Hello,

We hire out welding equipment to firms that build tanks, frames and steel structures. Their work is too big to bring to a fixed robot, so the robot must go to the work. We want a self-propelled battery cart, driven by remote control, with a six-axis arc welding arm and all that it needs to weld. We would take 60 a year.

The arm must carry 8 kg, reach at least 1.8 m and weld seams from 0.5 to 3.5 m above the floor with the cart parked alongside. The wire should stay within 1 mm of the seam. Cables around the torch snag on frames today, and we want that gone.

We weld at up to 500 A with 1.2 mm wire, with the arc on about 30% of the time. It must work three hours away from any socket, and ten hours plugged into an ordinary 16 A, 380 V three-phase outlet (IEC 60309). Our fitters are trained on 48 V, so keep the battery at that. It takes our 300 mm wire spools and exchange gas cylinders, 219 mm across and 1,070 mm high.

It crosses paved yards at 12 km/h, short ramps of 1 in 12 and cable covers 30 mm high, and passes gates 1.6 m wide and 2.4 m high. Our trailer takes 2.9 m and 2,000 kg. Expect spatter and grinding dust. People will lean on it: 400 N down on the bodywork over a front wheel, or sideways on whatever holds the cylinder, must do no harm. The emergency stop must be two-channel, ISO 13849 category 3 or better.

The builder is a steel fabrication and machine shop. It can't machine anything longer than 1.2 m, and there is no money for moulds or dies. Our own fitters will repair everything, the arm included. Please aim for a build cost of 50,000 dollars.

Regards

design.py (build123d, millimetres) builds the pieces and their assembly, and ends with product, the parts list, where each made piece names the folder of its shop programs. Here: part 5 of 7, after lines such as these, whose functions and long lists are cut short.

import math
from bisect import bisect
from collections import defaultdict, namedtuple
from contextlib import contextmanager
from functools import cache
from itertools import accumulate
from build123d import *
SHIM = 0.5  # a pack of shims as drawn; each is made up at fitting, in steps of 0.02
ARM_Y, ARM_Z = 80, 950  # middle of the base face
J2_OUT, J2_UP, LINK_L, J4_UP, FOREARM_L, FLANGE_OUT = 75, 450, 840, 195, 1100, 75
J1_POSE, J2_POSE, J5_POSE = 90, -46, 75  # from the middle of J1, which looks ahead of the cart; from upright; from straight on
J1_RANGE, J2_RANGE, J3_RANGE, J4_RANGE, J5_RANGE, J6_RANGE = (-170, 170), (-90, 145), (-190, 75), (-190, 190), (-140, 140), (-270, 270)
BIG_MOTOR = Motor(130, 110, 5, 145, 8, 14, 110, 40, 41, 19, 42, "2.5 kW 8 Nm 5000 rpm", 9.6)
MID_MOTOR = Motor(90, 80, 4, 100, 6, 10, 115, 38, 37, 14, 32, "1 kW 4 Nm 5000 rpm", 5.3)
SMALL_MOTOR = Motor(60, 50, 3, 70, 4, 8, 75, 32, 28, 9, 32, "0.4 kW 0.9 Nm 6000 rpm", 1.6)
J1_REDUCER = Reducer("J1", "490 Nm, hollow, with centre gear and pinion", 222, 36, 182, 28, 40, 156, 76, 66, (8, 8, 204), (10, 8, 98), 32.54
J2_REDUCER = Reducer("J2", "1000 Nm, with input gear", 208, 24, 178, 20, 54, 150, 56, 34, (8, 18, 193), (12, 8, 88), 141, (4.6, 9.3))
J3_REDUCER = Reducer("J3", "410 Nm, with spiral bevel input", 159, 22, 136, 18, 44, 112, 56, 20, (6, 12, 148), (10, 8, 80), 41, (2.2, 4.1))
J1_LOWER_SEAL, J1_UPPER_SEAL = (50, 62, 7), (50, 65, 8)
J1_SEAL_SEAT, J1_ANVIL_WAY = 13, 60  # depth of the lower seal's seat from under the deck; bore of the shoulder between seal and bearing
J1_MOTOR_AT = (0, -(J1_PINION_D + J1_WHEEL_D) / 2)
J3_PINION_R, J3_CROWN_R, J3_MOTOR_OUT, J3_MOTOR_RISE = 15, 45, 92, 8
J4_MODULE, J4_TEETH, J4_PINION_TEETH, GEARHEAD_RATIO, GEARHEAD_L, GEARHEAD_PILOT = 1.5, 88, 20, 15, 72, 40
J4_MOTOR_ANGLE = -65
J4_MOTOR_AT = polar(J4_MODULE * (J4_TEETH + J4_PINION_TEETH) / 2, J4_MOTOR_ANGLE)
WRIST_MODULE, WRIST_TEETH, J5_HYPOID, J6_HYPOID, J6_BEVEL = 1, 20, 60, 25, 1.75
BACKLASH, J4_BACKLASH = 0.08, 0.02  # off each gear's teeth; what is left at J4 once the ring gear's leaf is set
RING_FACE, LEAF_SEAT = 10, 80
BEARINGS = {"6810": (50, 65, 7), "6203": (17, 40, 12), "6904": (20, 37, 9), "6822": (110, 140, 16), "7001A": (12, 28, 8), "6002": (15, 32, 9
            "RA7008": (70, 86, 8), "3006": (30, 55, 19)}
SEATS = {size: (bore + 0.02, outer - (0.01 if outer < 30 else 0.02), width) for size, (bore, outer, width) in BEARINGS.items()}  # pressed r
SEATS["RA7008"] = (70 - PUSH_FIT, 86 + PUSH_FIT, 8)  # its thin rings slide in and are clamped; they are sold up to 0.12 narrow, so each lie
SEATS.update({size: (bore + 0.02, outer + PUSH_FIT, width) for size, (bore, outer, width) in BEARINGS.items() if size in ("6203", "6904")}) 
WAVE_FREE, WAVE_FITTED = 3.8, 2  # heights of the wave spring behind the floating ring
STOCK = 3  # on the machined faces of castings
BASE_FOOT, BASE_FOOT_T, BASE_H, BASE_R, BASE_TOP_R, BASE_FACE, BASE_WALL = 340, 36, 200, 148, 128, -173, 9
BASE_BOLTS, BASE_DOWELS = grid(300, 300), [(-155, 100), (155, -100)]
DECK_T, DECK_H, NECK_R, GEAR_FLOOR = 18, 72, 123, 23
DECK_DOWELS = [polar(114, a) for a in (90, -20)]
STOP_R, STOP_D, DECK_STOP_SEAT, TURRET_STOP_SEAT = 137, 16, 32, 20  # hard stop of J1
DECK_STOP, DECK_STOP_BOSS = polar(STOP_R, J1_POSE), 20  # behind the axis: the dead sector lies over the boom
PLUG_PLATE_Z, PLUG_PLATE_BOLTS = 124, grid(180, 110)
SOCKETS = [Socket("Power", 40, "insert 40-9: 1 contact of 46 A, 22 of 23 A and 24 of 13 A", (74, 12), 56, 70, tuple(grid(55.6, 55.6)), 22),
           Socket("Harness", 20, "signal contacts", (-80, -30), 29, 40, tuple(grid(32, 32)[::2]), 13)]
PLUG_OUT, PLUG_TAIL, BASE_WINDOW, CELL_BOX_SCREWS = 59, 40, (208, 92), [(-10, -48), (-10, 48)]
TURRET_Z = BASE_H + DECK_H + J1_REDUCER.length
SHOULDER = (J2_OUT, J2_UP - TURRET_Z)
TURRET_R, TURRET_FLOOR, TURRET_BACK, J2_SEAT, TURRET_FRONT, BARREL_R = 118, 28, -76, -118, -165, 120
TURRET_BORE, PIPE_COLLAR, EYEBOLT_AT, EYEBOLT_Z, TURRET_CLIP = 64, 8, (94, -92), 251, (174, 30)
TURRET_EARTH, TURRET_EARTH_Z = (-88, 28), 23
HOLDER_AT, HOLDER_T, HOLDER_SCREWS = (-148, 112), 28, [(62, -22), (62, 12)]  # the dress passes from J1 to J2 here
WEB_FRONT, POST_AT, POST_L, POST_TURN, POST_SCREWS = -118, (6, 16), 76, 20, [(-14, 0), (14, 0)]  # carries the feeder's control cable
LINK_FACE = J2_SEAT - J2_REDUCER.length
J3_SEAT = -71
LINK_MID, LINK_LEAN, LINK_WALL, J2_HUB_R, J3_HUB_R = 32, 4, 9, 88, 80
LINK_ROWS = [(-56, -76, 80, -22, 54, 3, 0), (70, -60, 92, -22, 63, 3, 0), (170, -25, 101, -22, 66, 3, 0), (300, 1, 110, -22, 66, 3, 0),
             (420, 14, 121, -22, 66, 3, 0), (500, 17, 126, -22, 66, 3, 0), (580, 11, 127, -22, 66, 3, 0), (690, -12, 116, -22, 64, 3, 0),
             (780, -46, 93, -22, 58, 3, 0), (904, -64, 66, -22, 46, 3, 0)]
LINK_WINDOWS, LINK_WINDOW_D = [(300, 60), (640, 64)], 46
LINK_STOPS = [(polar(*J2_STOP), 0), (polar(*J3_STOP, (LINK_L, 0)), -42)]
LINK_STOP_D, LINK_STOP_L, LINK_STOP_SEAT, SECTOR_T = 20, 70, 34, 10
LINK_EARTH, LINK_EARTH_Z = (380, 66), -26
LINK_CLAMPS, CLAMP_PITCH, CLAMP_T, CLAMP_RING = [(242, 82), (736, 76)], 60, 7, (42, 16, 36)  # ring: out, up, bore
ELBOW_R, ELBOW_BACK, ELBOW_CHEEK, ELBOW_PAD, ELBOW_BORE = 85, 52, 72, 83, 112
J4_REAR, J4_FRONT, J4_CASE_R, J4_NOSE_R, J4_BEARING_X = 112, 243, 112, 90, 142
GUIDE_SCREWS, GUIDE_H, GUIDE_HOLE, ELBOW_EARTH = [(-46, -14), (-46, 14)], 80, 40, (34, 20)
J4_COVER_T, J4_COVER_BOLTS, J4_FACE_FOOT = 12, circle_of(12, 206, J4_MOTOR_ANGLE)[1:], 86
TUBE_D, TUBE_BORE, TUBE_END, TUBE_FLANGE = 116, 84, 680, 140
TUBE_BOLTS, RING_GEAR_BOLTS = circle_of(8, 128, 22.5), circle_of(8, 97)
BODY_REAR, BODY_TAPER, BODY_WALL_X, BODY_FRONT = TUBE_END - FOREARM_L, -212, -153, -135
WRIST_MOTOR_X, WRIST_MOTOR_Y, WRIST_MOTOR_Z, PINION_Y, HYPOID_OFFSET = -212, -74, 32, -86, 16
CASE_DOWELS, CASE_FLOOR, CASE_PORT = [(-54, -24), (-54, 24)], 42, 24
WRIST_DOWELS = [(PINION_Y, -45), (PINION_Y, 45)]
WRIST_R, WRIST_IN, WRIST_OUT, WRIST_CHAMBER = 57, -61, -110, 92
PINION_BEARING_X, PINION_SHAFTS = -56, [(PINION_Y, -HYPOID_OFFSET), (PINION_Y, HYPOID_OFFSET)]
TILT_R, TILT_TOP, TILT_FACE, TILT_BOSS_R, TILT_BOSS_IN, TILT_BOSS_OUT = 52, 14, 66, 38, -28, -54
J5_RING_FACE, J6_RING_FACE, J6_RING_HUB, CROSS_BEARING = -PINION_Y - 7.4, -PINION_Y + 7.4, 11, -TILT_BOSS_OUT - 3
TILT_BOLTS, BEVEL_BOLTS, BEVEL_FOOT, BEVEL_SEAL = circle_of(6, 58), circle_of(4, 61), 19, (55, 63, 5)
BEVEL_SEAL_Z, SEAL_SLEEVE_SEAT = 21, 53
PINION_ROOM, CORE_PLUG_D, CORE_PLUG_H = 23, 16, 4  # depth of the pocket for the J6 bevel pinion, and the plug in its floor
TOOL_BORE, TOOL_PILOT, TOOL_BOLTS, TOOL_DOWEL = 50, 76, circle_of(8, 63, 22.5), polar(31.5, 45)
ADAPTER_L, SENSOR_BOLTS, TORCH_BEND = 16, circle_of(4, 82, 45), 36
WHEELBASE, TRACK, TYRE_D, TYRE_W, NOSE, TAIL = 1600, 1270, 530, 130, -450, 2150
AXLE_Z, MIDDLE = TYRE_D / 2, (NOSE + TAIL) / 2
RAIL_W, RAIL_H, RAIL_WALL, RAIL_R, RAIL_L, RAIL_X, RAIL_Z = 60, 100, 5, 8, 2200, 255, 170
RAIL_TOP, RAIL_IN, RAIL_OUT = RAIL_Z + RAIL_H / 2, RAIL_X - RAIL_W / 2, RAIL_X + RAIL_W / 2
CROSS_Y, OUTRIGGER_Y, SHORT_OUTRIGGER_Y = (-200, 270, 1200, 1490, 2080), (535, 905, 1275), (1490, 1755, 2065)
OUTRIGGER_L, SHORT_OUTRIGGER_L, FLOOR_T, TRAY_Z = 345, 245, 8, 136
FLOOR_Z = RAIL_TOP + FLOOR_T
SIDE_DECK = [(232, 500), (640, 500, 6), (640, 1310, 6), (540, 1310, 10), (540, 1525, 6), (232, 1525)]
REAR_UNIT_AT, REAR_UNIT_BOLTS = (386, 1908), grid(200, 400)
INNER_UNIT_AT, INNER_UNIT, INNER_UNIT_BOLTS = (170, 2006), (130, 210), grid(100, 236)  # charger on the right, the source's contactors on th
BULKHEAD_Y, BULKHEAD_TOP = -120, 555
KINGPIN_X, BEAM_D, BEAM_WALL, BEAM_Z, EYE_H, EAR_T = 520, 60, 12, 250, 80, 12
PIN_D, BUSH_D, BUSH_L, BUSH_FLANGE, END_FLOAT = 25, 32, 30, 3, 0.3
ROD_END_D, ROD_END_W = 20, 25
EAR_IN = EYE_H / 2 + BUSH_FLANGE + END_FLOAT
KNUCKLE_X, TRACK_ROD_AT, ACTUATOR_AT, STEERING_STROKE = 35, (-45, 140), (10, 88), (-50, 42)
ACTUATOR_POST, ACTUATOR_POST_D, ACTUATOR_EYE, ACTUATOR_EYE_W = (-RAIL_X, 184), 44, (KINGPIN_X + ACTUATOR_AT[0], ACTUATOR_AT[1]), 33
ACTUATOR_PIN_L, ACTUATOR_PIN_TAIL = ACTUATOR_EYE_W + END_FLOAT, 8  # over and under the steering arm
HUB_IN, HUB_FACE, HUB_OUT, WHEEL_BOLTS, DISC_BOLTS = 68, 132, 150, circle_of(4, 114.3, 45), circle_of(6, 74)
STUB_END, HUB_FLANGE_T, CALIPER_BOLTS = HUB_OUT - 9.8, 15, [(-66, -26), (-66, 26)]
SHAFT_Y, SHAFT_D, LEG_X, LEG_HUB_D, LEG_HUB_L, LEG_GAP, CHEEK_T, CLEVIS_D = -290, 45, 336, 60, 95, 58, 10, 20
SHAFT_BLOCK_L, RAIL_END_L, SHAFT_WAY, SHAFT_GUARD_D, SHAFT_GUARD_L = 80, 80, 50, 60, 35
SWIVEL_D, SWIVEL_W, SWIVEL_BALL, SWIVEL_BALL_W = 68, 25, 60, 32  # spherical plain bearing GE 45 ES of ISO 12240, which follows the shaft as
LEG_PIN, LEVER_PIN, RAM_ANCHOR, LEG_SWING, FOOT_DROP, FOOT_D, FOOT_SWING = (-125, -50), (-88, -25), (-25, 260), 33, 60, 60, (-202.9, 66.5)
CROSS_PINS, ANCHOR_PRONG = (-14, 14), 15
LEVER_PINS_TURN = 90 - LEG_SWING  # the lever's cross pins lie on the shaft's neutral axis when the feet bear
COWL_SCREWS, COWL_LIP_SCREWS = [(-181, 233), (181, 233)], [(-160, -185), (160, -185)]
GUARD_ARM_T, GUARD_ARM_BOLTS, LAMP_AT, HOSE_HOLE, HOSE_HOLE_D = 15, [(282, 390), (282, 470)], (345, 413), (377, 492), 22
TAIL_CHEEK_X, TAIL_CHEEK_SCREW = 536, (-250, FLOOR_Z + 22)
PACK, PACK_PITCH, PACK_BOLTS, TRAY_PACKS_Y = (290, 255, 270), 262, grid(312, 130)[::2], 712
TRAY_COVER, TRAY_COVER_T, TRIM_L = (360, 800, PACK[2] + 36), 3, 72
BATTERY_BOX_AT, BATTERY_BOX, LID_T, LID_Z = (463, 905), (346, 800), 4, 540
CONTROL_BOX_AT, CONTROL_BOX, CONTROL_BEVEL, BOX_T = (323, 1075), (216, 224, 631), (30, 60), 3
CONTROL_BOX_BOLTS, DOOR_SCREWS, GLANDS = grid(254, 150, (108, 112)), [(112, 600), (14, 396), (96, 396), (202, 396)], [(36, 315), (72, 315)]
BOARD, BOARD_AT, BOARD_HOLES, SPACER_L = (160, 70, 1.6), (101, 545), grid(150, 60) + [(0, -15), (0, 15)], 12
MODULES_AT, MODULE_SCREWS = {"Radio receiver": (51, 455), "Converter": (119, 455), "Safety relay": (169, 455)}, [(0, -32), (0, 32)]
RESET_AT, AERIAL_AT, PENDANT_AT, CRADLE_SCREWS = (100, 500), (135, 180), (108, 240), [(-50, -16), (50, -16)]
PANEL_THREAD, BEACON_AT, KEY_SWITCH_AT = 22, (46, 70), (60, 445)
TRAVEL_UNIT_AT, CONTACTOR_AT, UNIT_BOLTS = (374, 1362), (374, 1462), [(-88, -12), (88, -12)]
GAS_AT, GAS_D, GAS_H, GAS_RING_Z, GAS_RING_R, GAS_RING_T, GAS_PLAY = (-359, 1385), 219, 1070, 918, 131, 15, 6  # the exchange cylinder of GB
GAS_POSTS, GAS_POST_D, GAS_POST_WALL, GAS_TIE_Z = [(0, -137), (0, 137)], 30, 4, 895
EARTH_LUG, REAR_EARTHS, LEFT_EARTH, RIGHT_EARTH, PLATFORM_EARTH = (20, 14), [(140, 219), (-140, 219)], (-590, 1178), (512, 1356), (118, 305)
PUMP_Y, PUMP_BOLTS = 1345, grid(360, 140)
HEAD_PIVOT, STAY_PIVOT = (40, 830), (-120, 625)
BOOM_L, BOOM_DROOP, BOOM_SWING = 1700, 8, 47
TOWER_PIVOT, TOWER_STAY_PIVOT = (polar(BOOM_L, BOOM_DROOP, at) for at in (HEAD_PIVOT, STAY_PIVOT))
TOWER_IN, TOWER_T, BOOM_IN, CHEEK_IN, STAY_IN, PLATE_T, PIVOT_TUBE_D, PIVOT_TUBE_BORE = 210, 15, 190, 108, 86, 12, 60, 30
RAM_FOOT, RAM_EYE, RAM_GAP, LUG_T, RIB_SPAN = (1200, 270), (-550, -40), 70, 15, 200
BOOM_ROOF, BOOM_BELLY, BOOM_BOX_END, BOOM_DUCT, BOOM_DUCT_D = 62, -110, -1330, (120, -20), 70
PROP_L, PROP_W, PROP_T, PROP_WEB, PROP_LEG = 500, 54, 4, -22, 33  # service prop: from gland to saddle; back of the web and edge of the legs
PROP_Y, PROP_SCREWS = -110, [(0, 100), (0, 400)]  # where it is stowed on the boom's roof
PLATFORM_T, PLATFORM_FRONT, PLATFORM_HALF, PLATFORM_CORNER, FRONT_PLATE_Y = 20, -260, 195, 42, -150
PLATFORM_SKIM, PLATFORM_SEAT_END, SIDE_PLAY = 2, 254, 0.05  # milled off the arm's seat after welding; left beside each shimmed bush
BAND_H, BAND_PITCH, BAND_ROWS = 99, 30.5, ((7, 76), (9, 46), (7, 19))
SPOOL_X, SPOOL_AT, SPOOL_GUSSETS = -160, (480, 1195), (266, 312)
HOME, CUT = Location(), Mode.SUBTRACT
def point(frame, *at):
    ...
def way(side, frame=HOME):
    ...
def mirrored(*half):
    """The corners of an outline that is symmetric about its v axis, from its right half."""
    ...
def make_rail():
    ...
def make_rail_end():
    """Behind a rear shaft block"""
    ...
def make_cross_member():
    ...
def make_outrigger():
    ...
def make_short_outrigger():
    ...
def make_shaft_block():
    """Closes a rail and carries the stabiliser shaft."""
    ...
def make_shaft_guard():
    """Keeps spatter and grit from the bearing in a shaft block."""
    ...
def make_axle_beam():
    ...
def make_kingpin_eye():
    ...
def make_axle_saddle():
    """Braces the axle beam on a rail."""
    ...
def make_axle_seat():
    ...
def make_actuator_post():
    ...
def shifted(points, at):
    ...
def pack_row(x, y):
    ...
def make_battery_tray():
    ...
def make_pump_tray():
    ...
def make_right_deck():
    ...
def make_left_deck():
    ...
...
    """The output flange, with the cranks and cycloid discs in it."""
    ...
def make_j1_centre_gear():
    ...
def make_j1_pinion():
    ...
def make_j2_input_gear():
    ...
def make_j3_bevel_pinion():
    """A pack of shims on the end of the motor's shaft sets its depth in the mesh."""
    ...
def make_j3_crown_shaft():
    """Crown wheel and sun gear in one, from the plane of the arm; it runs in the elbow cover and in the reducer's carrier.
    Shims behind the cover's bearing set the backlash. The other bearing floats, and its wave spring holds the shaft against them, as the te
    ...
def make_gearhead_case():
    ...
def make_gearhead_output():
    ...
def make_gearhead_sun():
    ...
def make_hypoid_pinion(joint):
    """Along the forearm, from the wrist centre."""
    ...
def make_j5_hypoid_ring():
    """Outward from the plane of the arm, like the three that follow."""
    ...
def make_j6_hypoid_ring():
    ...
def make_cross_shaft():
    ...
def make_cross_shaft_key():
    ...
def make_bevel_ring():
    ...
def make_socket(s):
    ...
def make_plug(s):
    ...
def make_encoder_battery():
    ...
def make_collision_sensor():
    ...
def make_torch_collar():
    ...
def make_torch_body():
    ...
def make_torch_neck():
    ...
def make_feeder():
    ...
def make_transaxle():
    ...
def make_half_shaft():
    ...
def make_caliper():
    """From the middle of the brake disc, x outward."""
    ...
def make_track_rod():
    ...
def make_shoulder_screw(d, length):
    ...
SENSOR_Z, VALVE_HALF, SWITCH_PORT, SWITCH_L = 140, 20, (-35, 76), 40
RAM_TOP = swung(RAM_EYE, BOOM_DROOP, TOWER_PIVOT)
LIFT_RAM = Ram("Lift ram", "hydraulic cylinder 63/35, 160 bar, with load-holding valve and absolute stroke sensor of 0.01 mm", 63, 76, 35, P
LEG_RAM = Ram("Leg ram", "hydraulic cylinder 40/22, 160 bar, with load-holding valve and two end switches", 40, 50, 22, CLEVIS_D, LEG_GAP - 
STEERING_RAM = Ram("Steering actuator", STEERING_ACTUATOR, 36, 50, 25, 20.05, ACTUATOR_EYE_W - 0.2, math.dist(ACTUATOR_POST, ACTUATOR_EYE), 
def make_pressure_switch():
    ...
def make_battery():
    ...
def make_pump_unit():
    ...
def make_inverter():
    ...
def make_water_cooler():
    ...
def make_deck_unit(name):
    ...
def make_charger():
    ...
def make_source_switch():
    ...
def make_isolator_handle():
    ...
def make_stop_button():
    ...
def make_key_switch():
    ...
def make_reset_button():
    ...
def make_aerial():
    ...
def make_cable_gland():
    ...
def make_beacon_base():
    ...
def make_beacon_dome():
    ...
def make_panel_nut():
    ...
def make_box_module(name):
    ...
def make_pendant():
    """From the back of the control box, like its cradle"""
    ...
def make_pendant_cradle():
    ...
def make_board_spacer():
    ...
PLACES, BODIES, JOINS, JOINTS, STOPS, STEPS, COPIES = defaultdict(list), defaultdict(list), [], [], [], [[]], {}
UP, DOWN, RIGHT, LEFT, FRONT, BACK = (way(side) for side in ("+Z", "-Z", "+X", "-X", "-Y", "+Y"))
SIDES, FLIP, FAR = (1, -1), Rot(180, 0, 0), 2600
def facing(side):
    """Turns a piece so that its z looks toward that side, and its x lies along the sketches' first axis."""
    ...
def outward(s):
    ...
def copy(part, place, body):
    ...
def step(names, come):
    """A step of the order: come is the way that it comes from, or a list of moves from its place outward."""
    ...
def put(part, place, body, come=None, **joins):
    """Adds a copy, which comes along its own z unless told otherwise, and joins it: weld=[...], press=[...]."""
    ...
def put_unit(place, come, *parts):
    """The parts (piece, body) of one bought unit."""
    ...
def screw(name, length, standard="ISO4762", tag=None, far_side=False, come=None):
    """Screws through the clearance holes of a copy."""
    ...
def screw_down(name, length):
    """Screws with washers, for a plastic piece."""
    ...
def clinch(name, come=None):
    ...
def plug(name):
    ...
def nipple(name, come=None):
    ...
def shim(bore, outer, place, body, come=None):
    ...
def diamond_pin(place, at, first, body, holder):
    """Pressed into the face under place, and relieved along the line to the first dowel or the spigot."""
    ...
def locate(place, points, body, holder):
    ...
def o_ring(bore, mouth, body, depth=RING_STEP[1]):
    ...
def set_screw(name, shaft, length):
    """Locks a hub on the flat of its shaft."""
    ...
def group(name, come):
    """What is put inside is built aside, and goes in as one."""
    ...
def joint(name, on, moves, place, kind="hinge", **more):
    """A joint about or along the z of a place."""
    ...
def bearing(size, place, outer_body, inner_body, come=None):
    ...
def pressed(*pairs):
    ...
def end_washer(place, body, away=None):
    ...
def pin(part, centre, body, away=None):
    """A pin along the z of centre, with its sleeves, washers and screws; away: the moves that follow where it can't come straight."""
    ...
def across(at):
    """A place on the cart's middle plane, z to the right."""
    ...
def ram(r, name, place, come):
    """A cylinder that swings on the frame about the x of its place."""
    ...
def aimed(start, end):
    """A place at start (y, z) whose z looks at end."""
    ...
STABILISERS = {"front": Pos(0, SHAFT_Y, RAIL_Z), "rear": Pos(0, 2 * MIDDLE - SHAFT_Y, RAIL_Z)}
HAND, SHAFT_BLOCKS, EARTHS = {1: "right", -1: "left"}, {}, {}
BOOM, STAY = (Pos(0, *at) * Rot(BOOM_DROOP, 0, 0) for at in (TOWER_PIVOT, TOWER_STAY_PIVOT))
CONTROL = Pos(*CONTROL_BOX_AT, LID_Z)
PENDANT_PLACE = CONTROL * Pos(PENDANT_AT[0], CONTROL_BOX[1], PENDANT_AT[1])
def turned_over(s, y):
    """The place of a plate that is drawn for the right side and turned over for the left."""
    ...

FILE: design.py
def weld_frame():
    rail = put(make_rail(), Pos(-RAIL_X, MIDDLE, RAIL_Z), "frame")
    cross = [put(make_cross_member(), Pos(0, y, RAIL_Z) * Rot(0, 0, 90), "frame", weld=[rail]) for y in CROSS_Y[:-1]]
    rails = {-1: rail, 1: put(make_rail(), Pos(RAIL_X, MIDDLE, RAIL_Z), "frame", RIGHT, weld=cross)}
    put(make_battery_tray(), Pos(0, TRAY_PACKS_Y, TRAY_Z), "frame", weld=rails.values())
    put(make_pump_tray(), Pos(0, PUMP_Y, TRAY_Z), "frame", weld=rails.values())
    beam = put(make_axle_beam(), Pos(0, 0, BEAM_Z), "frame", weld=rails.values())
    towers = [put(make_tower_plate(), Pos(s * (TOWER_IN + TOWER_T / 2) - TOWER_T / 2, 0, 0), "frame", weld=[rails[s]]) for s in SIDES]
    put(make_tower_web(), Pos(0, 1465, 370) * Rot(-23, 0, 0), "frame", BACK, weld=towers)
    seats, ends, decks, rear_decks = [], {}, {}, []
    for s in SIDES:
        for end, place in STABILISERS.items():
            centre = Pos(s * RAIL_X, place.position.Y, RAIL_Z) * Rot(0, 0, 90 - 90 * s)
            shaft_block = put(make_shaft_block(), centre, "frame", weld=[rails[s]])
            put(make_shaft_guard(), centre * facing("-X") * Pos(0, 0, RAIL_W / 2), "frame", UP, weld=[shaft_block])
            SHAFT_BLOCKS[end, s] = shaft_block
        ends[s] = put(make_rail_end(), STABILISERS["rear"] * Pos(s * RAIL_X, (SHAFT_BLOCK_L + RAIL_END_L) / 2, 0), "frame", weld=[shaft_block])
    cross.append(put(make_cross_member(), Pos(0, CROSS_Y[-1], RAIL_Z) * Rot(0, 0, 90), "frame", weld=ends.values()))
    for s in SIDES:
        for place, member in zip(STABILISERS.values(), (cross[0], cross[-1])):
            put(make_anchor_lug(), place * Pos(s * (LEG_GAP + CHEEK_T) / 2, 0, 0), "frame", weld=[member])
        eye = put(make_kingpin_eye(), Pos(s * KINGPIN_X, 0, BEAM_Z) * Rot(0, 90 - 90 * s, 0), "frame", UP, weld=[beam])
        seats += [(make_pivot_bush(), Pos(s * KINGPIN_X, 0, BEAM_Z) * turn * Pos(0, 0, EYE_H / 2), eye) for turn in (HOME, FLIP)]
        for turn in (0, 180):
            place = Pos(s * RAIL_X, 0, RAIL_TOP) * Rot(0, 0, turn)
            put(make_axle_saddle(), place, "frame", [way("-Y", place) * 30, UP * FAR], weld=[rails[s], beam])
        put(make_axle_seat(), Pos(s * RAIL_X, WHEELBASE, RAIL_TOP), "frame", RIGHT * s, weld=[rails[s]])
        put(make_ram_foot_lug(), Pos(s * (RAM_GAP + LUG_T) / 2, *RAM_FOOT), "frame", weld=[cross[2]])
        long, short = ([put(part, Pos(s * (RAIL_OUT + length / 2), y, RAIL_Z) * Rot(0, 0, 90), "frame", RIGHT * s, weld=[(ends if y == SHORT_OUTRIGGER_Y[-1] else rails)[s]]) for y in row]
                       for part, length, row in ((make_outrigger(), OUTRIGGER_L, OUTRIGGER_Y), (make_short_outrigger(), SHORT_OUTRIGGER_L, SHORT_OUTRIGGER_Y)))
        decks[s] = put(make_right_deck() if s > 0 else make_left_deck(), Pos(0, 0, FLOOR_Z), "frame", weld=long + short[:1])
        rear_decks.append(put(make_rear_deck(), Pos(0, 0, FLOOR_Z - FLOOR_T / 2) * Rot(0, 90 - 90 * s, 0), "frame", UP, weld=[*short[1:], cross[-1]]))
        put(make_hood_lug(), Pos(s * (TAIL_CHEEK_X - 5), TAIL, 0), "frame", weld=rear_decks[-1:])
        put(make_mudguard_stay(), turned_over(s, WHEELBASE + BULKHEAD_Y - GUARD_ARM_T / 2), "frame", weld=[decks[s]])
    put(make_tail_bar(), Pos(0, TAIL - 2, 0), "frame", BACK, weld=rear_decks)
    put(make_actuator_post(), Pos(*ACTUATOR_POST, RAIL_TOP), "frame", weld=[rails[-1]])
    bulkhead = put(make_bulkhead(), Pos(0, BULKHEAD_Y + 6, 0), "frame", weld=rails.values())
    for s in SIDES:
        put(make_bulkhead_gusset(), Pos(s * RAIL_X, BULKHEAD_Y + 6, RAIL_TOP), "frame", weld=[bulkhead, rails[s]])
    for x, z in COWL_SCREWS:
        put(make_cowl_bracket(), Pos(x, NOSE + 2, z) * Rot(0, 180 * (x < 0), 0), "frame", FRONT, weld=[bulkhead])
    put(make_welder_guard(), Pos(0, SIDE_DECK[0][1] + 4, FLOOR_Z), "frame", weld=[decks[-1]])
    ring = put(make_cylinder_ring(), Pos(*GAS_AT, FLOOR_Z), "frame", weld=[decks[-1]])
    posts = [put(make_cylinder_post(), Pos(*at, FLOOR_Z + GAS_RING_T), "frame", weld=[ring]) for at in shifted(GAS_POSTS, GAS_AT)]
    put(make_post_tie(), Pos(*shifted(GAS_POSTS, GAS_AT)[1], GAS_TIE_Z), "frame", weld=[posts[1], towers[1]])
    put(make_cylinder_guard(), Pos(0, GAS_AT[1] + GAS_POSTS[0][1] - GAS_POST_D / 2, 0), "frame", weld=posts[:1])
    put(make_cylinder_cradle(), Pos(*GAS_AT, FLOOR_Z + GAS_RING_Z), "frame", weld=posts)
    for turn in (0, 180):
        clinch(put(make_battery_box_wall(), Pos(*BATTERY_BOX_AT, LID_Z) * Rot(0, 0, turn), "frame", weld=[decks[1]]), [UP * FAR])
    for bush, place, seat in seats:
        put(bush, place, "frame", press=[seat])
    for seat in (*SHAFT_BLOCKS.values(), *dict.fromkeys(seat for *_, seat in seats)):
        nipple(seat, [DOWN * FAR])


def fit_running_gear():
    axle, under, over = Pos(0, WHEELBASE, AXLE_Z), BEAM_Z + EAR_IN, BEAM_Z + EAR_IN + EAR_T
    rod_pins = {s: Pos(s * (KINGPIN_X + TRACK_ROD_AT[0]), TRACK_ROD_AT[1], under) * FLIP for s in SIDES}
    step([copy(make_transaxle(), axle, "frame"), *(copy(make_half_shaft(), axle * outward(s), f"rear {HAND[s]} wheel") for s in SIDES)], [Vector(0, 15, 40), Vector(0, 15, 160), Vector(0, 120, 200), BACK * FAR])
    screw("Transaxle-1", 25, come=[UP * 100, BACK * FAR])
    for s in SIDES:
        knuckle, wheel, centre = f"{HAND[s]} knuckle", f"front {HAND[s]} wheel", Pos(s * KINGPIN_X, 0, AXLE_Z)
        hand, out = Rot(0, 90 - 90 * s, 0), centre * outward(s)
        with group(knuckle, RIGHT * s):
            plate = put(make_knuckle_plate(), centre * hand * Pos(KNUCKLE_X, 0, 0), knuckle)
            stub = put(make_stub_axle(), out, knuckle, weld=[plate])
            for part, level in ((make_knuckle_ear(), -1), (make_steering_arm(), 1)):
                arm = put(part, Pos(s * KINGPIN_X, 0, BEAM_Z + level * (EAR_IN + EAR_T / 2)) * hand, knuckle, LEFT * s, weld=[plate])
            put(make_track_rod_pin(), rod_pins[s], knuckle, weld=[arm])
            if s > 0:
                put(make_actuator_pin(), Pos(*ACTUATOR_EYE, over), knuckle, weld=[arm])
        pin(make_kingpin(), Pos(s * KINGPIN_X, 0, BEAM_Z), knuckle)
        with group(f"{HAND[s]} hub", RIGHT * s):
            hub = put(make_wheel_hub(), out, wheel)
            screw(put(make_brake_disc(), out * Pos(0, 0, HUB_IN), wheel, LEFT * s), 16)
            for z, come in ((HUB_IN, LEFT * s), (HUB_OUT - 10 - BEARINGS["3006"][2], RIGHT * s)):
                pressed((bearing("3006", out * Pos(0, 0, z), wheel, knuckle, come)[0], hub))
        end_washer(out * Pos(0, 0, STUB_END), knuckle)
        put(make_caliper(), centre * hand * Pos(HUB_IN - 2.5, 0, 0), knuckle, FRONT)
        screw(plate, 20, come=[UP * FAR])
        joint(f"{HAND[s]} kingpin", "frame", knuckle, centre)
        joint(wheel, knuckle, wheel, Pos(s * TRACK / 2, 0, AXLE_Z) * facing("+X"))
        joint(f"rear {HAND[s]} wheel", "frame", f"rear {HAND[s]} wheel", Pos(s * TRACK / 2, WHEELBASE, AXLE_Z) * facing("+X"))
    put(make_track_rod(), Pos(0, TRACK_ROD_AT[1], under - ROD_END_W / 2), "track rod", [DOWN * (ROD_END_W + 2), RIGHT * FAR])
    for s in SIDES:
        end_washer(rod_pins[s] * Pos(0, 0, ROD_END_W), f"{HAND[s]} knuckle")
    joint("track rod", "right knuckle", "track rod", Pos(KINGPIN_X + TRACK_ROD_AT[0], TRACK_ROD_AT[1], under))
    ram(STEERING_RAM, "steering", Plane((*ACTUATOR_POST, over + ACTUATOR_EYE_W / 2), UP, Vector(ACTUATOR_EYE) - ACTUATOR_POST).location, UP)
    put(make_shoulder_screw(ROD_END_D, EAR_T + ACTUATOR_EYE_W), Pos(*ACTUATOR_POST, under), "frame")
    end_washer(Pos(*ACTUATOR_EYE, over + ACTUATOR_PIN_L), "right knuckle")

def fit_stabilisers(end, place):
    legs, out = f"{end} legs", way("+X", place)

    def lever(x, part, turn=0):
        hub = put(make_leg_hub(), place * Pos(x, 0, 0) * facing("+X") * Rot(0, 0, turn), legs)
        for s in SIDES:
            put(part, place * Pos(x + s * (LEG_GAP + CHEEK_T) / 2, 0, 0), legs, out * s, weld=[hub])
        return hub

    rings = {s: put_unit(place * outward(s) * Pos(0, 0, RAIL_OUT - END_FLOAT - SWIVEL_W / 2), out * s, (make_swivel_ring("outer"), "frame"), (make_swivel_ring("inner"), legs)) for s in SIDES}
    pressed(*((rings[s][0], SHAFT_BLOCKS[end, s]) for s in SIDES))
    with group(f"{end} lever", DOWN):
        hubs = [lever(0, make_lever_cheek(), LEVER_PINS_TURN)]
    put(make_stabiliser_shaft(), place * facing("+X"), legs, glue=[inner for _, inner in rings.values()])  # wicking retaining compound
    for s in SIDES:
        foot, name = place * Pos(s * LEG_X, *LEG_PIN), f"{end} {HAND[s]} foot"
        with group(f"leg of the {name}", out * s):
            hubs.append(lever(s * LEG_X, make_leg_cheek()))
            with group(name, DOWN):
                web = put(make_foot_web(), foot, name)
                put(make_foot_boss(), foot * facing("+X"), name, weld=[web])
                sole = put(make_foot_pad(), foot * Pos(0, 0, -FOOT_DROP), name, DOWN, weld=[web])
            pin(make_clevis_pin(), foot * outward(s), legs)
        screw(put(make_shaft_washer(), place * outward(s) * Pos(0, 0, LEG_X + LEG_HUB_L / 2), legs), 20, "ISO4017")
        joint(name, legs, name, foot * facing("+X"), range=FOOT_SWING, holds_by="load")  # hangs plumb until the floor sets it flat
        STOPS.extend(dict(joint=name, at=angle, between=[sole, f"Leg cheek-{len(PLACES['Leg cheek'])}"]) for angle in FOOT_SWING)
    for hub in hubs:
        for by in CROSS_PINS:
            hole = COPIES[hub][1] * Pos(0, -LEG_HUB_D / 2, by) * facing("+Y")
            put(make_coiled_pin(10, LEG_HUB_D), hole, legs, [way("+Z", hole) * (LEG_HUB_D + 5), UP * FAR] if hub == hubs[0] else DOWN, press=[hub])
    joint(f"{end} shaft", "frame", legs, place * facing("+X"))
    barrel = place * aimed(RAM_ANCHOR, LEVER_PIN) * Rot(0, 0, 180)
    ram(LEG_RAM, f"{end} stabiliser", barrel, [way("-Y", place) * 10, UP * FAR])
    put(make_pressure_switch(), barrel * Pos(-VALVE_HALF, *SWITCH_PORT) * facing("-X"), f"{end} stabiliser barrel")
    pin(make_clevis_pin(), place * across(RAM_ANCHOR), "frame")
    pin(make_clevis_pin(), place * across(LEVER_PIN), legs, [DOWN * FAR])


def earth_stud(name, place, body="frame"):
    EARTHS[name] = put(make_earth_lug(), place, body)
    screw(EARTHS[name], 10)


def fit_power():
    for name, at in zip(("inverter", "charger", "lift", "cooler", "source", "controller"), (*mirrored(*shifted(REAR_EARTHS, REAR_UNIT_AT)), LEFT_EARTH, RIGHT_EARTH)):
        earth_stud(name, Pos(*at, FLOOR_Z))
    for at, z in ((pack_row(0, TRAY_PACKS_Y), TRAY_Z), (pack_row(*BATTERY_BOX_AT), FLOOR_Z)):
        for x, y in at:
            screw(put(make_battery(), Pos(x, y, z), "frame"), 12)
    tray, (_, length, height) = Pos(0, TRAY_PACKS_Y, TRAY_Z), TRAY_COVER
    with group("tray cover", UP):
        cover = put(make_tray_cover(), tray, "frame")
        put(make_tray_end(), tray * Pos(0, -length / 2, 0), "frame", FRONT, weld=[cover])
        for k in (0.3, 1.4):
            put(make_edge_trim(), tray * Pos(k * TRIM_L + 30, length / 2, height - TRAY_COVER_T / 2) * facing("+Y") * Rot(0, 0, 90), "frame", clamp=[cover])
    screw(cover, 10, "ISO7380")
    screw(put(make_pump_unit(), Pos(0, PUMP_Y, TRAY_Z), "frame"), 12)
    for part, at in (*zip((make_charger(), make_inverter(), make_water_cooler(), make_source_switch()), mirrored(INNER_UNIT_AT, REAR_UNIT_AT)), (make_deck_unit("Travel controller"), TRAVEL_UNIT_AT)):
        screw(put(part, Pos(*at, FLOOR_Z), "frame"), 12)
    screw(put_unit(Pos(*CONTACTOR_AT, FLOOR_Z), UP, (make_deck_unit("Contactor box"), "frame"), (make_isolator_handle(), "frame"))[0], 12)


def bush_tube(tube, inside):
    _, place, body = COPIES[tube]
    for turn in (HOME, FLIP):
        put(make_pivot_bush(), place * turn * Pos(0, 0, tube_end(inside)), body, press=[tube])
    nipple(tube, [DOWN * FAR])


def lift_pivot(part, at, inside, body, come):
    """Shims take up the side play between the bushes and the cheeks, then the pin goes in."""
    for turn in (HOME, FLIP):
        shim(PIN_D, BUSH_D + 10, across(at) * turn * Pos(0, 0, inside - SHIM), body, come)
    pin(part, across(at), body)


def side_plates(part, place, inside, body, *between):
    return [put(part, place * Pos(s * (inside + PLATE_T / 2) - PLATE_T / 2, 0, 0), body, RIGHT * s, weld=between) for s in SIDES]


def fit_lift():
    ram(LIFT_RAM, "lift", aimed(RAM_FOOT, RAM_TOP), UP)
    pin(make_ram_pin(), across(RAM_FOOT), "frame", [UP * FAR])
    with group("stay", UP):
        web = put(make_stay_web(), STAY, "stay")
        sides = side_plates(make_stay_side(), STAY, STAY_IN, "stay", web)
        tubes = [put(part, across(at), "stay", weld=sides) for part, at in ((make_tower_tube(), TOWER_STAY_PIVOT), (make_stay_tube(), STAY_PIVOT))]
        for tube, inside in zip(tubes, (TOWER_IN, CHEEK_IN)):
            bush_tube(tube, inside)
    lift_pivot(make_tower_pin(), TOWER_STAY_PIVOT, TOWER_IN, "frame", UP)
    with group("boom", UP):
        roof = put(make_boom_roof(), BOOM * Pos(0, 0, BOOM_ROOF), "boom")
        ribs = [put(make_boom_rib(), BOOM * Pos(0, y, 0), "boom", way("-Z", BOOM), weld=[roof]) for y in (BOOM_BOX_END + 20, RAM_EYE[0] - RIB_SPAN / 2 - 5, RAM_EYE[0] + RIB_SPAN / 2 + 5)]
        for s in SIDES:
            put(make_boom_lug(), BOOM * Pos(s * (RAM_GAP + LUG_T) / 2, *RAM_EYE), "boom", way("-Z", BOOM), weld=ribs[1:])
        sides = side_plates(make_boom_side(), BOOM, BOOM_IN, "boom", roof, *ribs)
        put(make_boom_belly(), BOOM * Pos(0, 0, BOOM_BELLY), "boom", way("-Z", BOOM), weld=sides)
        bush_tube(put(make_tower_tube(), across(TOWER_PIVOT), "boom", weld=sides), TOWER_IN)
        for rib, come in zip(ribs, (["-Y"], ["+Y", "-Z"], ["+Y", "-Z"])):
            for x, z in mirrored(BOOM_DUCT):
                put(make_grommet(BOOM_DUCT_D, 10), COPIES[rib][1] * Pos(x, 0, z) * facing("+Y"), "boom", [way(come[0], BOOM) * 30, way(come[-1], BOOM) * FAR])
    lift_pivot(make_tower_pin(), TOWER_PIVOT, TOWER_IN, "frame", UP)
    pin(make_ram_pin(), across(RAM_TOP), "boom")
    under = ARM_Z - PLATFORM_T
    with group("pedestal", [FRONT * 20, UP * FAR]):
        platform = put(make_platform(), Pos(0, 0, ARM_Z), "pedestal")
        front = put(make_pedestal_front(), Pos(0, FRONT_PLATE_Y, under), "pedestal", DOWN, weld=[platform])
        cheeks = side_plates(make_pedestal_cheek(), HOME, CHEEK_IN, "pedestal", platform, front)
        for s, side in zip(SIDES, cheeks):
            put(make_pedestal_wing(), turned_over(s, FRONT_PLATE_Y + 5) * Pos(CHEEK_IN + PLATE_T, 0, under), "pedestal", DOWN, weld=[platform, side])
        put(make_perforated_band(), Pos(0, PLATFORM_FRONT, under - BAND_H), "pedestal", FRONT, weld=[platform])
        bracket = put(make_spool_bracket(), Pos(SPOOL_X, 0, 0), "pedestal", weld=[platform])
        for y in SPOOL_GUSSETS:
            put(make_spool_gusset(), Pos(SPOOL_X + 10, y, ARM_Z + PLATFORM_SKIM), "pedestal", weld=[platform, bracket])
        bush_tube(put(make_pedestal_tube(), across(HEAD_PIVOT), "pedestal", weld=cheeks), BOOM_IN)
        screw(put(make_hatch_cover(), Pos(0, 0, under), "pedestal", [DOWN * 10, BACK * FAR]), 10, "ISO7380")
    lift_pivot(make_boom_pin(), HEAD_PIVOT, BOOM_IN, "boom", UP)
    for s in SIDES:
        screw(put(make_pin_guard(), BOOM * Pos(s * (BOOM_IN + PLATE_T), -BOOM_L, 0) * outward(s), "boom"), 20, "ISO4017")
    lift_pivot(make_stay_pin(), STAY_PIVOT, CHEEK_IN, "pedestal", FRONT)
    screw(put(make_service_prop(), BOOM * Pos(0, PROP_Y, BOOM_ROOF + FLOOR_T - PROP_WEB) * Rot(90, 0, 0), "boom", way("+Z", BOOM)), 20)
    joint("boom", "frame", "boom", across(TOWER_PIVOT))
    joint("stay", "frame", "stay", across(TOWER_STAY_PIVOT))
    joint("pedestal", "boom", "pedestal", across(HEAD_PIVOT))


BASE = Pos(0, ARM_Y, ARM_Z)
TURRET = BASE * Pos(0, 0, TURRET_Z)
J2 = TURRET * Pos(SHOULDER[0], 0, SHOULDER[1])
HOLDER = TURRET * Pos(HOLDER_AT[0], TURRET_BACK + STOCK, HOLDER_AT[1])
POST = TURRET * Pos(POST_AT[0], WEB_FRONT, POST_AT[1]) * facing("-Y")
LINK = J2 * Pos(0, LINK_FACE, 0) * facing("-Y") * Rot(0, 0, 90 - J2_POSE)
ELBOW = J2 * Rot(0, J2_POSE, 0) * Pos(0, 0, LINK_L) * Rot(0, -J2_POSE, 0)
FOREARM = ELBOW * Pos(0, 0, J4_UP) * facing("+X")
WRIST = ELBOW * Pos(FOREARM_L, 0, J4_UP)
TILT = WRIST * Rot(0, 90 + J5_POSE, 0)
TORCH_AT = TILT * Pos(0, 0, FLANGE_OUT + ADAPTER_L)
PLUG_PLATE = BASE * Pos(0, BASE_FACE, PLUG_PLATE_Z)
MOTORS = {"J1": (BIG_MOTOR, BASE * Pos(*J1_MOTOR_AT, BASE_H) * Rot(0, 0, 90), "pedestal"),
          "J2": (BIG_MOTOR, J2 * Pos(0, TURRET_BACK, 0) * facing("-Y") * Rot(0, 0, 180), "turret"),
          "J3": (MID_MOTOR, ELBOW * J3_MOTOR_FRAME * Pos(J3_MOTOR_OUT, 0, 0) * facing("-X"), "elbow"),
          "J4": (SMALL_MOTOR, FOREARM * Pos(*J4_MOTOR_AT, J4_REAR - J4_COVER_T - GEARHEAD_L), "elbow"),
          "J5": (SMALL_MOTOR, WRIST * Pos(WRIST_MOTOR_X, WRIST_MOTOR_Y, WRIST_MOTOR_Z) * facing("+X"), "forearm"),
          "J6": (SMALL_MOTOR, WRIST * Pos(WRIST_MOTOR_X, WRIST_MOTOR_Y, -WRIST_MOTOR_Z) * facing("+X"), "forearm")}
MOTOR_COPIES = {}


def motor(axis, come, gear=None, set_length=0, clock=0):
    """A servo motor with the gear on its shaft, which stands at the angle clock."""
    m, place, body = MOTORS[axis]
    rotor = f"{axis} rotor"
    if m is not SMALL_MOTOR:
        o_ring(m.pilot, place * FLIP, body)
    with group(f"{axis} motor", come):
        names = [copy(make_stator(m), place, body), copy(make_rotor(m), place * Rot(0, 0, clock), rotor), copy(make_brake(m), place, body), copy(make_encoder(m), place, body)]
        step(names, UP)
        if axis == "J3":
            shim(8, m.shaft, place * Pos(0, 0, m.shaft_l), rotor)
        set_screw(put(gear[0], place * Rot(0, 0, clock) * Pos(0, 0, gear[1]), rotor), m.shaft, set_length)
    MOTOR_COPIES[axis] = names[:2]
    joint(rotor, body, rotor, place)
    return names[0]


def reducer(r, place, case_body, carrier_body, clock=0):
    """A reducer with its seals, its dowel and what sits in its bore."""
    o_ring(r.pilot, place, case_body)
    with group(f"{r.joint} reducer", way("+Z", place)):
        names = [copy(make_reducer_case(r), place, case_body), copy(make_reducer_carrier(r), place * Rot(0, 0, clock), carrier_body)]
        step(names, way("+Z", place))
        put(make_lip_seal(r.carrier, r.carrier + 14, 7), place * Pos(0, 0, r.length - 11), case_body, press=names[:1])
        diamond_pin(place * Rot(0, 0, clock) * Pos(0, 0, r.length), *out_dowel(r), (0, 0), carrier_body, names[1])
        if r is J1_REDUCER:
            put(make_lip_seal(*J1_UPPER_SEAL), place * Pos(0, 0, r.length - 16), carrier_body, DOWN, press=names[1:])
        if r is J3_REDUCER:
            put(make_wave_spring(), place * Pos(0, 0, SEATS["6904"][2] + WAVE_FITTED - r.back) * FLIP, carrier_body)
    return names


def build_base():
    deck = BASE * Pos(0, 0, BASE_H)
    earth_stud("pedestal", Pos(*PLATFORM_EARTH, ARM_Z + PLATFORM_SKIM), "pedestal")
    locate(BASE, BASE_DOWELS, "pedestal", "Platform-1")
    screw(put(make_base(), BASE, "pedestal"), 50)
    locate(deck, DECK_DOWELS, "pedestal", "Base-1")
    with group("base deck", UP):
        top = plug(put(make_base_deck(), deck, "pedestal"))
        put(make_hardened_pin(STOP_D, 70), deck * Pos(*DECK_STOP, DECK_H - DECK_STOP_SEAT), "pedestal", glue=[top])
        # A tube anvil backs the bearing's inner ring from below as the centre gear is pressed in; the seal follows from that side, greased, lip toward the bearing.
        outer, inner = bearing("6810", deck * Pos(0, 0, GEAR_FLOOR - 7), "pedestal", "J1 centre gear")
        pressed((outer, top), (put(make_j1_centre_gear(), deck * Pos(0, 0, GEAR_FLOOR), "J1 centre gear"), inner))
        put(make_lip_seal(*J1_LOWER_SEAL), deck * Pos(0, 0, J1_SEAL_SEAT) * FLIP, "pedestal", DOWN, press=[top])
        screw(motor("J1", DOWN, (make_j1_pinion(), 0), 6), 25)
    screw(top, 30)
    screw(reducer(J1_REDUCER, deck * Pos(0, 0, DECK_H), "pedestal", "turret")[0], 40)
    with group("connector plate", FRONT):
        plate = clinch(put(make_connector_plate(), PLUG_PLATE, "pedestal"), [FRONT * FAR])
        for parts, (x, z) in (*(([make_socket(s), make_plug(s)], s.at) for s in SOCKETS), ([make_encoder_battery()], (CELL_BOX_SCREWS[0][0], 0))):
            screw(put_unit(PLUG_PLATE * Pos(x, -3, z) * facing("-Y"), FRONT, *((part, "pedestal") for part in parts))[0], 6)
    screw(plate, 10)
    screw(put(make_connector_hood(), PLUG_PLATE, "pedestal", FRONT), 8, "ISO7380")
    joint("J1 centre gear", "pedestal", "J1 centre gear", deck)
    joint("J1", "pedestal", "turret", TURRET, range=[a - J1_POSE for a in J1_RANGE])


def build_shoulder():
    put(make_cable_pipe(), TURRET, "turret")
    with group("turret", UP):
        turret = plug(put(make_turret(), TURRET, "turret"))
        put(make_hardened_pin(STOP_D, 36), TURRET * Pos(STOP_R, 0, TURRET_STOP_SEAT - 36), "turret", DOWN, glue=[turret])
        put(make_eyebolt(), TURRET * Pos(*EYEBOLT_AT, EYEBOLT_Z), "turret")
        earth_stud("turret", TURRET * Pos(*TURRET_EARTH, TURRET_EARTH_Z) * Rot(0, 0, 180), "turret")
    screw(turret, 35)
    case, carrier = reducer(J2_REDUCER, J2 * Pos(0, J2_SEAT, 0) * facing("-Y"), "turret", "lower link", 90 - J2_POSE)
    screw(case, 40)
    put(make_shoulder_ring(), J2 * Pos(0, TURRET_FRONT + 10, 0) * facing("-Y"), "turret", glue=[turret])
    with group("lower link", FRONT):
        link = put(make_lower_link(), LINK, "lower link")
        for at, z in LINK_STOPS:
            put(make_hardened_pin(LINK_STOP_D, LINK_STOP_L), LINK * Pos(*at, z + LINK_STOP_SEAT) * FLIP, "lower link", glue=[link])
        for at in LINK_WINDOWS:
            put(make_grommet(LINK_WINDOW_D - 1, LINK_WALL, 3), LINK * LINK_PARTING.location * Pos(*at, LINK_ROWS[0][3] + LINK_WALL / 2) * FLIP, "lower link")
        earth_stud("lower link", LINK * Pos(*LINK_EARTH, LINK_EARTH_Z) * FLIP, "lower link")
    screw(carrier, 80)
    screw(motor("J2", BACK, (make_j2_input_gear(), 0), 6), 25)
    screw(put(make_shoulder_hood(), J2 * Pos(0, TURRET_BACK + STOCK, 0), "turret", BACK), 12)
    for x, y in LINK_CLAMPS:
        screw_down(put(make_cable_clamp(), LINK * Pos(x, y, clamp_level(x)), "lower link"), 16)
    screw_down(put(make_dress_holder(), HOLDER, "turret", BACK), 40)
    screw_down(put(make_cable_post(), POST, "turret"), 16)
    joint("J2", "turret", "lower link", J2 * facing("+Y"), range=[a - J2_POSE for a in J2_RANGE])


def build_elbow():
    with group("elbow", BACK):
        put(make_elbow(), ELBOW, "elbow")
        case, carrier = reducer(J3_REDUCER, ELBOW * Pos(0, J3_SEAT, 0) * facing("-Y"), "elbow", "lower link", 90 - J2_POSE)
        screw(case, 35)
        screw(put(make_stop_sector(), COPIES[case][1] * Pos(0, 0, J3_REDUCER.flange_t), "elbow"), 45, tag="drilled")
    screw(carrier, 70)
    screw(motor("J3", way("+X", J3_MOTOR_FRAME), (make_j3_bevel_pinion(), 0), 6), 20)
    back = ELBOW * Pos(0, ELBOW_BACK, 0) * facing("+Y")
    (_, outer, width), seat = BEARINGS["6203"], back * Pos(0, 0, -16)
    with group("crown shaft", BACK):
        crown = put(make_j3_crown_shaft(), ELBOW * facing("-Y"), "J3 crown shaft", BACK)
        pressed((bearing("6203", seat, "elbow", "J3 crown shaft")[1], crown),
                (bearing("6904", COPIES[case][1] * Pos(0, 0, -J3_REDUCER.back), "lower link", "J3 crown shaft")[1], crown))
    o_ring(ELBOW_BORE, back, "elbow")
    with group("elbow cover", BACK):
        cover = plug(put(make_elbow_cover(), back, "elbow"))
        shim(outer - 6, outer, seat * Pos(0, 0, width), "elbow", FRONT)
    screw(cover, 20)
    earth_stud("elbow", back * Pos(*ELBOW_EARTH, 8) * Rot(0, 0, 90), "elbow")
    screw(put(make_harness_guide(), back * Pos(0, 0, 8), "elbow"), 12, tag="drilled")
    put(make_grommet(GUIDE_HOLE, 3), back * Pos(0, 0, 8 + GUIDE_H - 1.5), "elbow")
    joint("J3", "lower link", "elbow", ELBOW * facing("+Y"), range=[a + J2_POSE for a in J3_RANGE])
    joint("J3 crown shaft", "elbow", "J3 crown shaft", ELBOW * facing("+Y"))


def build_forearm():
    along = lambda x: FOREARM * Pos(0, 0, x)
    rings = [bearing("6822", along(x), "elbow", "forearm", come) for x, come in ((J4_BEARING_X + SHIM, LEFT), (J4_FRONT - BEARINGS["6822"][2], RIGHT))]
    seal_ring = put(make_seal_ring(), along(J4_FRONT), "elbow")
    screw(seal_ring, 12)
    put(make_lip_seal(TUBE_D, 140, 10), along(J4_FRONT + 3), "elbow", press=[seal_ring])
    tube = put(make_forearm_tube(), along(J4_BEARING_X), "forearm")
    pressed(*((outer, "Elbow-1") for outer, _ in rings), (rings[1][1], tube))
    shim(BEARINGS["6822"][0], 118, along(J4_BEARING_X), "forearm", LEFT)
    put(make_ring_gear(), along(J4_BEARING_X), "forearm", LEFT)
    leaf_x, leaf_turn = J4_BEARING_X - 4 - 2 * RING_FACE, math.degrees((2 * BACKLASH - J4_BACKLASH) / (J4_MODULE * J4_TEETH / 2))
    put(make_ring_gear_leaf(), along(leaf_x) * Rot(0, 0, leaf_turn), "forearm", LEFT)
    step([copy(make_screw("ISO4762", 5, 30), along(leaf_x + 4) * Pos(*at) * FLIP, "forearm") for at in RING_GEAR_BOLTS], LEFT)
    rear, clock = J4_REAR - J4_COVER_T, meshing(J4_MOTOR_ANGLE, J4_TEETH, J4_PINION_TEETH) - leaf_turn / 2 * J4_TEETH / J4_PINION_TEETH
    head = FOREARM * Pos(*J4_MOTOR_AT, rear)
    with group("gear case cover", LEFT):
        cover = plug(put(make_gear_case_cover(), along(J4_REAR), "elbow"))
        put(make_lip_seal(65, 80, 8), along(rear + 8) * FLIP, "elbow", press=[cover])
        o_ring(GEARHEAD_PILOT, head * FLIP, "elbow")
        with group("gearhead", LEFT):
            step([copy(make_gearhead_case(), head, "elbow"), copy(make_gearhead_output(), head * Rot(0, 0, clock), "J4 pinion")], LEFT)
            set_screw(put(make_forearm_pinion(), head * Rot(0, 0, clock) * Pos(0, 0, leaf_x - 0.5 - rear), "J4 pinion"), 14, 6)
        screw(cover, 16, tag="gearhead")
        screw(motor("J4", LEFT, (make_gearhead_sun(), 0), 6), 16)
    screw(cover, 20)
    with group("feeder", UP):
        bracket = put(make_feeder_bracket(), ELBOW, "elbow")
        put(make_feeder(), ELBOW, "elbow")
        screw(bracket, 16, tag="feeder")
    screw(bracket, 16)
    joint("J4", "elbow", "forearm", FOREARM, range=J4_RANGE)
    joint("J4 pinion", "elbow", "J4 pinion", head)


def meshing(toward, teeth, mate_teeth):
    """The angle at which a gear stands to mesh with one at angle 0, from which it lies in the direction toward."""
    return toward + 180 + (toward * teeth + 180) / mate_teeth


def fit_hypoid_pinion(axis, place):
    """Two angular contact bearings, face to face. The front shim sets the pinion's depth in its mesh, the rear one preloads the pair against the wrist body."""
    name, (_, outer, width), at = f"{axis} shaft", BEARINGS["7001A"], lambda x: place * Pos(0, 0, x)
    shim(22, outer, at(PINION_BEARING_X - SHIM), "forearm", LEFT)
    with group(name, LEFT):
        pinion = put(make_hypoid_pinion(axis), place, name)
        pressed((bearing("7001A", at(PINION_BEARING_X - SHIM - width), "forearm", name, LEFT)[1], pinion))
        put(make_pinion_spacer(), at(BODY_FRONT + SHIM + width), name, LEFT)
        pressed((bearing("7001A", at(BODY_FRONT + SHIM), "forearm", name, LEFT)[1], pinion))
        put(make_bearing_nut(), at(BODY_FRONT + SHIM) * FLIP, name)
    shim(22, outer, at(BODY_FRONT), "forearm", LEFT)
    joint(name, "forearm", name, place)

def build_wrist():
    (bore, outer, width), side = BEARINGS["RA7008"], lambda y: WRIST * Pos(0, y, 0) * facing("-Y")
    tilted = lambda y: TILT * Pos(0, y, 0) * facing("-Y")
    body = put(make_wrist_body(), WRIST, "forearm", RIGHT)
    for s in SIDES:
        screw("Forearm tube-1", 20, tag=s, come=[BACK * s * FAR])
    for y, z in WRIST_DOWELS:
        put(make_dowel(5, 16), WRIST * Pos(BODY_FRONT - 8, y, z) * facing("+X"), "forearm", press=[body])
    for y, z in CASE_DOWELS:
        put(make_dowel(5, 24), WRIST * Pos(BODY_FRONT - 24, y, z) * facing("+X"), "forearm", press=[body])
    shafts = {axis: WRIST * Pos(0, PINION_Y, s * HYPOID_OFFSET) * facing("+X")
              * Rot(0, 0, meshing(math.degrees(math.atan2(s * (HYPOID_OFFSET - WRIST_MOTOR_Z), PINION_Y - WRIST_MOTOR_Y)), WRIST_TEETH, WRIST_TEETH) % (360 / WRIST_TEETH) + 180)
              for axis, s in (("J5", 1), ("J6", -1))}
    with group("wrist", RIGHT):
        put(make_wrist_housing(), WRIST, "forearm")
        shim(outer - 5, outer, side(WRIST_IN - width), "forearm", BACK)
        bearing("RA7008", side(WRIST_IN), "forearm", "wrist", BACK)
        retainer = put(make_bearing_retainer(), side(WRIST_IN) * FLIP, "forearm")
        screw(retainer, 8)
        put(make_lip_seal(TOOL_PILOT, 84, 4), side(WRIST_IN + 2) * FLIP, "forearm", press=[retainer])
        with group("tilting housing", BACK):
            hub = put(make_tilt_hub(), tilted(TILT_BOSS_OUT), "wrist")
            shim(bore, TOOL_PILOT, tilted(WRIST_IN + SHIM), "wrist")
            near = bearing("6002", tilted(-CROSS_BEARING), "wrist", "J6 cross shaft", BACK)
            shim(15, 21, side(SHIM - CROSS_BEARING), "J6 cross shaft", BACK)
            shaft = put(make_cross_shaft(), side(0), "J6 cross shaft", BACK)
            put(make_tilting_housing(), TILT, "wrist", BACK)
        put(make_hypoid_shim(), tilted(WRIST_IN - width), "wrist")
        screw(put(make_j5_hypoid_ring(), tilted(0), "wrist"), 25)
        for axis, place in shafts.items():
            fit_hypoid_pinion(axis, place)
        put(make_cross_shaft_spacer(), side(-CROSS_BEARING - BEARINGS["6002"][2]), "J6 cross shaft")
        shim(15, 21, side(J6_RING_HUB + SHIM - J6_RING_FACE), "J6 cross shaft")
        put(make_cross_shaft_key(), side(0), "J6 cross shaft", [LEFT * 4, FRONT * FAR])
        put(make_j6_hypoid_ring(), side(0), "J6 cross shaft", press=[shaft])
        o_ring(WRIST_CHAMBER, side(WRIST_OUT), "forearm")
        with group("wrist cap", FRONT):
            cap = plug(put(make_wrist_cap(), side(WRIST_OUT), "forearm"))
            far = bearing("6902", side(WRIST_OUT + 4), "forearm", "J6 cross shaft", BACK)
        screw(cap, 12)
        put(make_core_plug(), tilted(TILT_BOSS_OUT + PINION_ROOM) * FLIP, "wrist", press=["Tilting housing-1"])
        pressed((near[0], hub), (near[1], shaft), (far[0], cap), (far[1], shaft))
    screw(body, 30, far_side=True, come=[FRONT * FAR])
    for axis, place in shafts.items():
        set_screw(put(make_wrist_gear(), place * Pos(0, 0, WRIST_MOTOR_X + 34) * FLIP, f"{axis} shaft", [LEFT * 25, FRONT * FAR]), SMALL_MOTOR.shaft, 5)
    into_trough = [LEFT * 37, FRONT * FAR]
    with group("motor plate", into_trough):
        plate = plug(put(make_motor_plate(), WRIST * Pos(WRIST_MOTOR_X, 0, 0), "forearm"))
        for axis, place in shafts.items():
            o_ring(CASE_PORT, place * Pos(0, 0, BODY_WALL_X), "forearm")
            o_ring(SMALL_MOTOR.pilot, MOTORS[axis][1] * FLIP, "forearm")
    screw(plate, 50, far_side=True, come=[LEFT * CASE_FLOOR, FRONT * FAR])
    for axis in shafts:
        screw(motor(axis, into_trough, (make_wrist_gear(), 24), 5), 16, come=[LEFT * 130, FRONT * FAR])
    screw(put(make_wrist_cover(), WRIST, "forearm", FRONT), 20)
    face = TILT * Pos(0, 0, TILT_FACE)
    put(make_seal_sleeve(), TILT, "wrist", press=["Tilting housing-1"])
    shim(outer - 5, outer, face * Pos(0, 0, -width - SHIM), "wrist")
    with group("tool flange", way("+Z", TILT)):
        retainer = put(make_bearing_retainer(), face, "wrist")
        put(make_lip_seal(TOOL_PILOT, 84, 4), face * Pos(0, 0, 2), "wrist", press=[retainer])
        flange = put(make_tool_flange(), TILT * Pos(0, 0, FLANGE_OUT), "flange")
        shim(bore, TOOL_PILOT, face, "flange", way("-Z", TILT))
        bearing("RA7008", face * Pos(0, 0, -width), "wrist", "flange", way("-Z", TILT))
        put(make_bevel_shim(), face * Pos(0, 0, -width - SHIM), "flange", way("-Z", TILT))
        ring = put(make_bevel_ring(), TILT, "flange", way("-Z", TILT))
        put(make_lip_seal(*BEVEL_SEAL), TILT * Pos(0, 0, BEVEL_SEAL_Z), "flange", way("-Z", TILT), press=[ring])
        screw(flange, 20)
    screw(retainer, 8)
    put(make_dowel(4, 12), TILT * Pos(*TOOL_DOWEL, FLANGE_OUT - 6), "flange", press=[flange])
    screw(put(make_torch_adapter(), TILT * Pos(0, 0, FLANGE_OUT), "flange"), 16)
    screw(put_unit(TORCH_AT, way("+Z", TILT), *((make(), "flange") for make in (make_collision_sensor, make_torch_collar, make_torch_body, make_torch_neck)))[0], 16)
    joint("J5", "forearm", "wrist", WRIST * facing("+Y"), range=[a - J5_POSE for a in J5_RANGE])
    joint("J6 cross shaft", "forearm", "J6 cross shaft", WRIST * facing("+Y"))
    joint("J6", "wrist", "flange", TILT, range=J6_RANGE)


def panel_mount(parts, place, panel, nut_come=None):
    put_unit(place, way("+Z", place), *((part, "frame") for part in parts))
    put(make_panel_nut(), place * Pos(0, 0, -panel) * FLIP, "frame", nut_come)


def build_control_box():
    width, depth, height = CONTROL_BOX
    back = clinch(put(make_control_box_back(), CONTROL * Pos(0, depth - BOX_T, 0), "frame"))
    side = put(make_control_box_side(), CONTROL, "frame", FRONT, weld=[back])
    roof = put(make_control_box_roof(), CONTROL, "frame", FRONT, weld=[back, side])
    with group("control box front", FRONT):
        clinch(put(make_control_box_front(), CONTROL, "frame", weld=[side, roof]))
    for parts, place in (([make_beacon_base(), make_beacon_dome()], Pos(*BEACON_AT, height)), ([make_stop_button()], bevel_frame()),
                         ([make_aerial()], Pos(*AERIAL_AT, height)), ([make_reset_button()], Pos(width, *RESET_AT) * facing("+X")),
                         ([make_key_switch()], Pos(width, *KEY_SWITCH_AT) * facing("+X")), *(([make_cable_gland()], Pos(x, 0, z) * facing("-Y")) for x, z in GLANDS)):
        panel_mount(parts, CONTROL * place, BOX_T, [way("-Z", place) * 20, Vector(100, 60, 500) - point(place, 0, 0, -26), FRONT * FAR])
    wall = lambda at, out=0: CONTROL * Pos(at[0], depth - BOX_T - out, at[1]) * facing("-Y")
    for at in shifted(BOARD_HOLES, BOARD_AT):
        put(make_board_spacer(), wall(at), "frame")
    screw(put(make_stop_board(), wall(BOARD_AT, SPACER_L), "frame"), 8)
    for name, at in MODULES_AT.items():
        screw(put(make_box_module(name), wall(at), "frame"), 6)
    screw(put(make_control_box_door(), CONTROL, "frame", FRONT), 10)
    screw(put_unit(PENDANT_PLACE, BACK, (make_pendant_cradle(), "frame"), (make_pendant(), "frame"))[0], 12)
    return side, roof
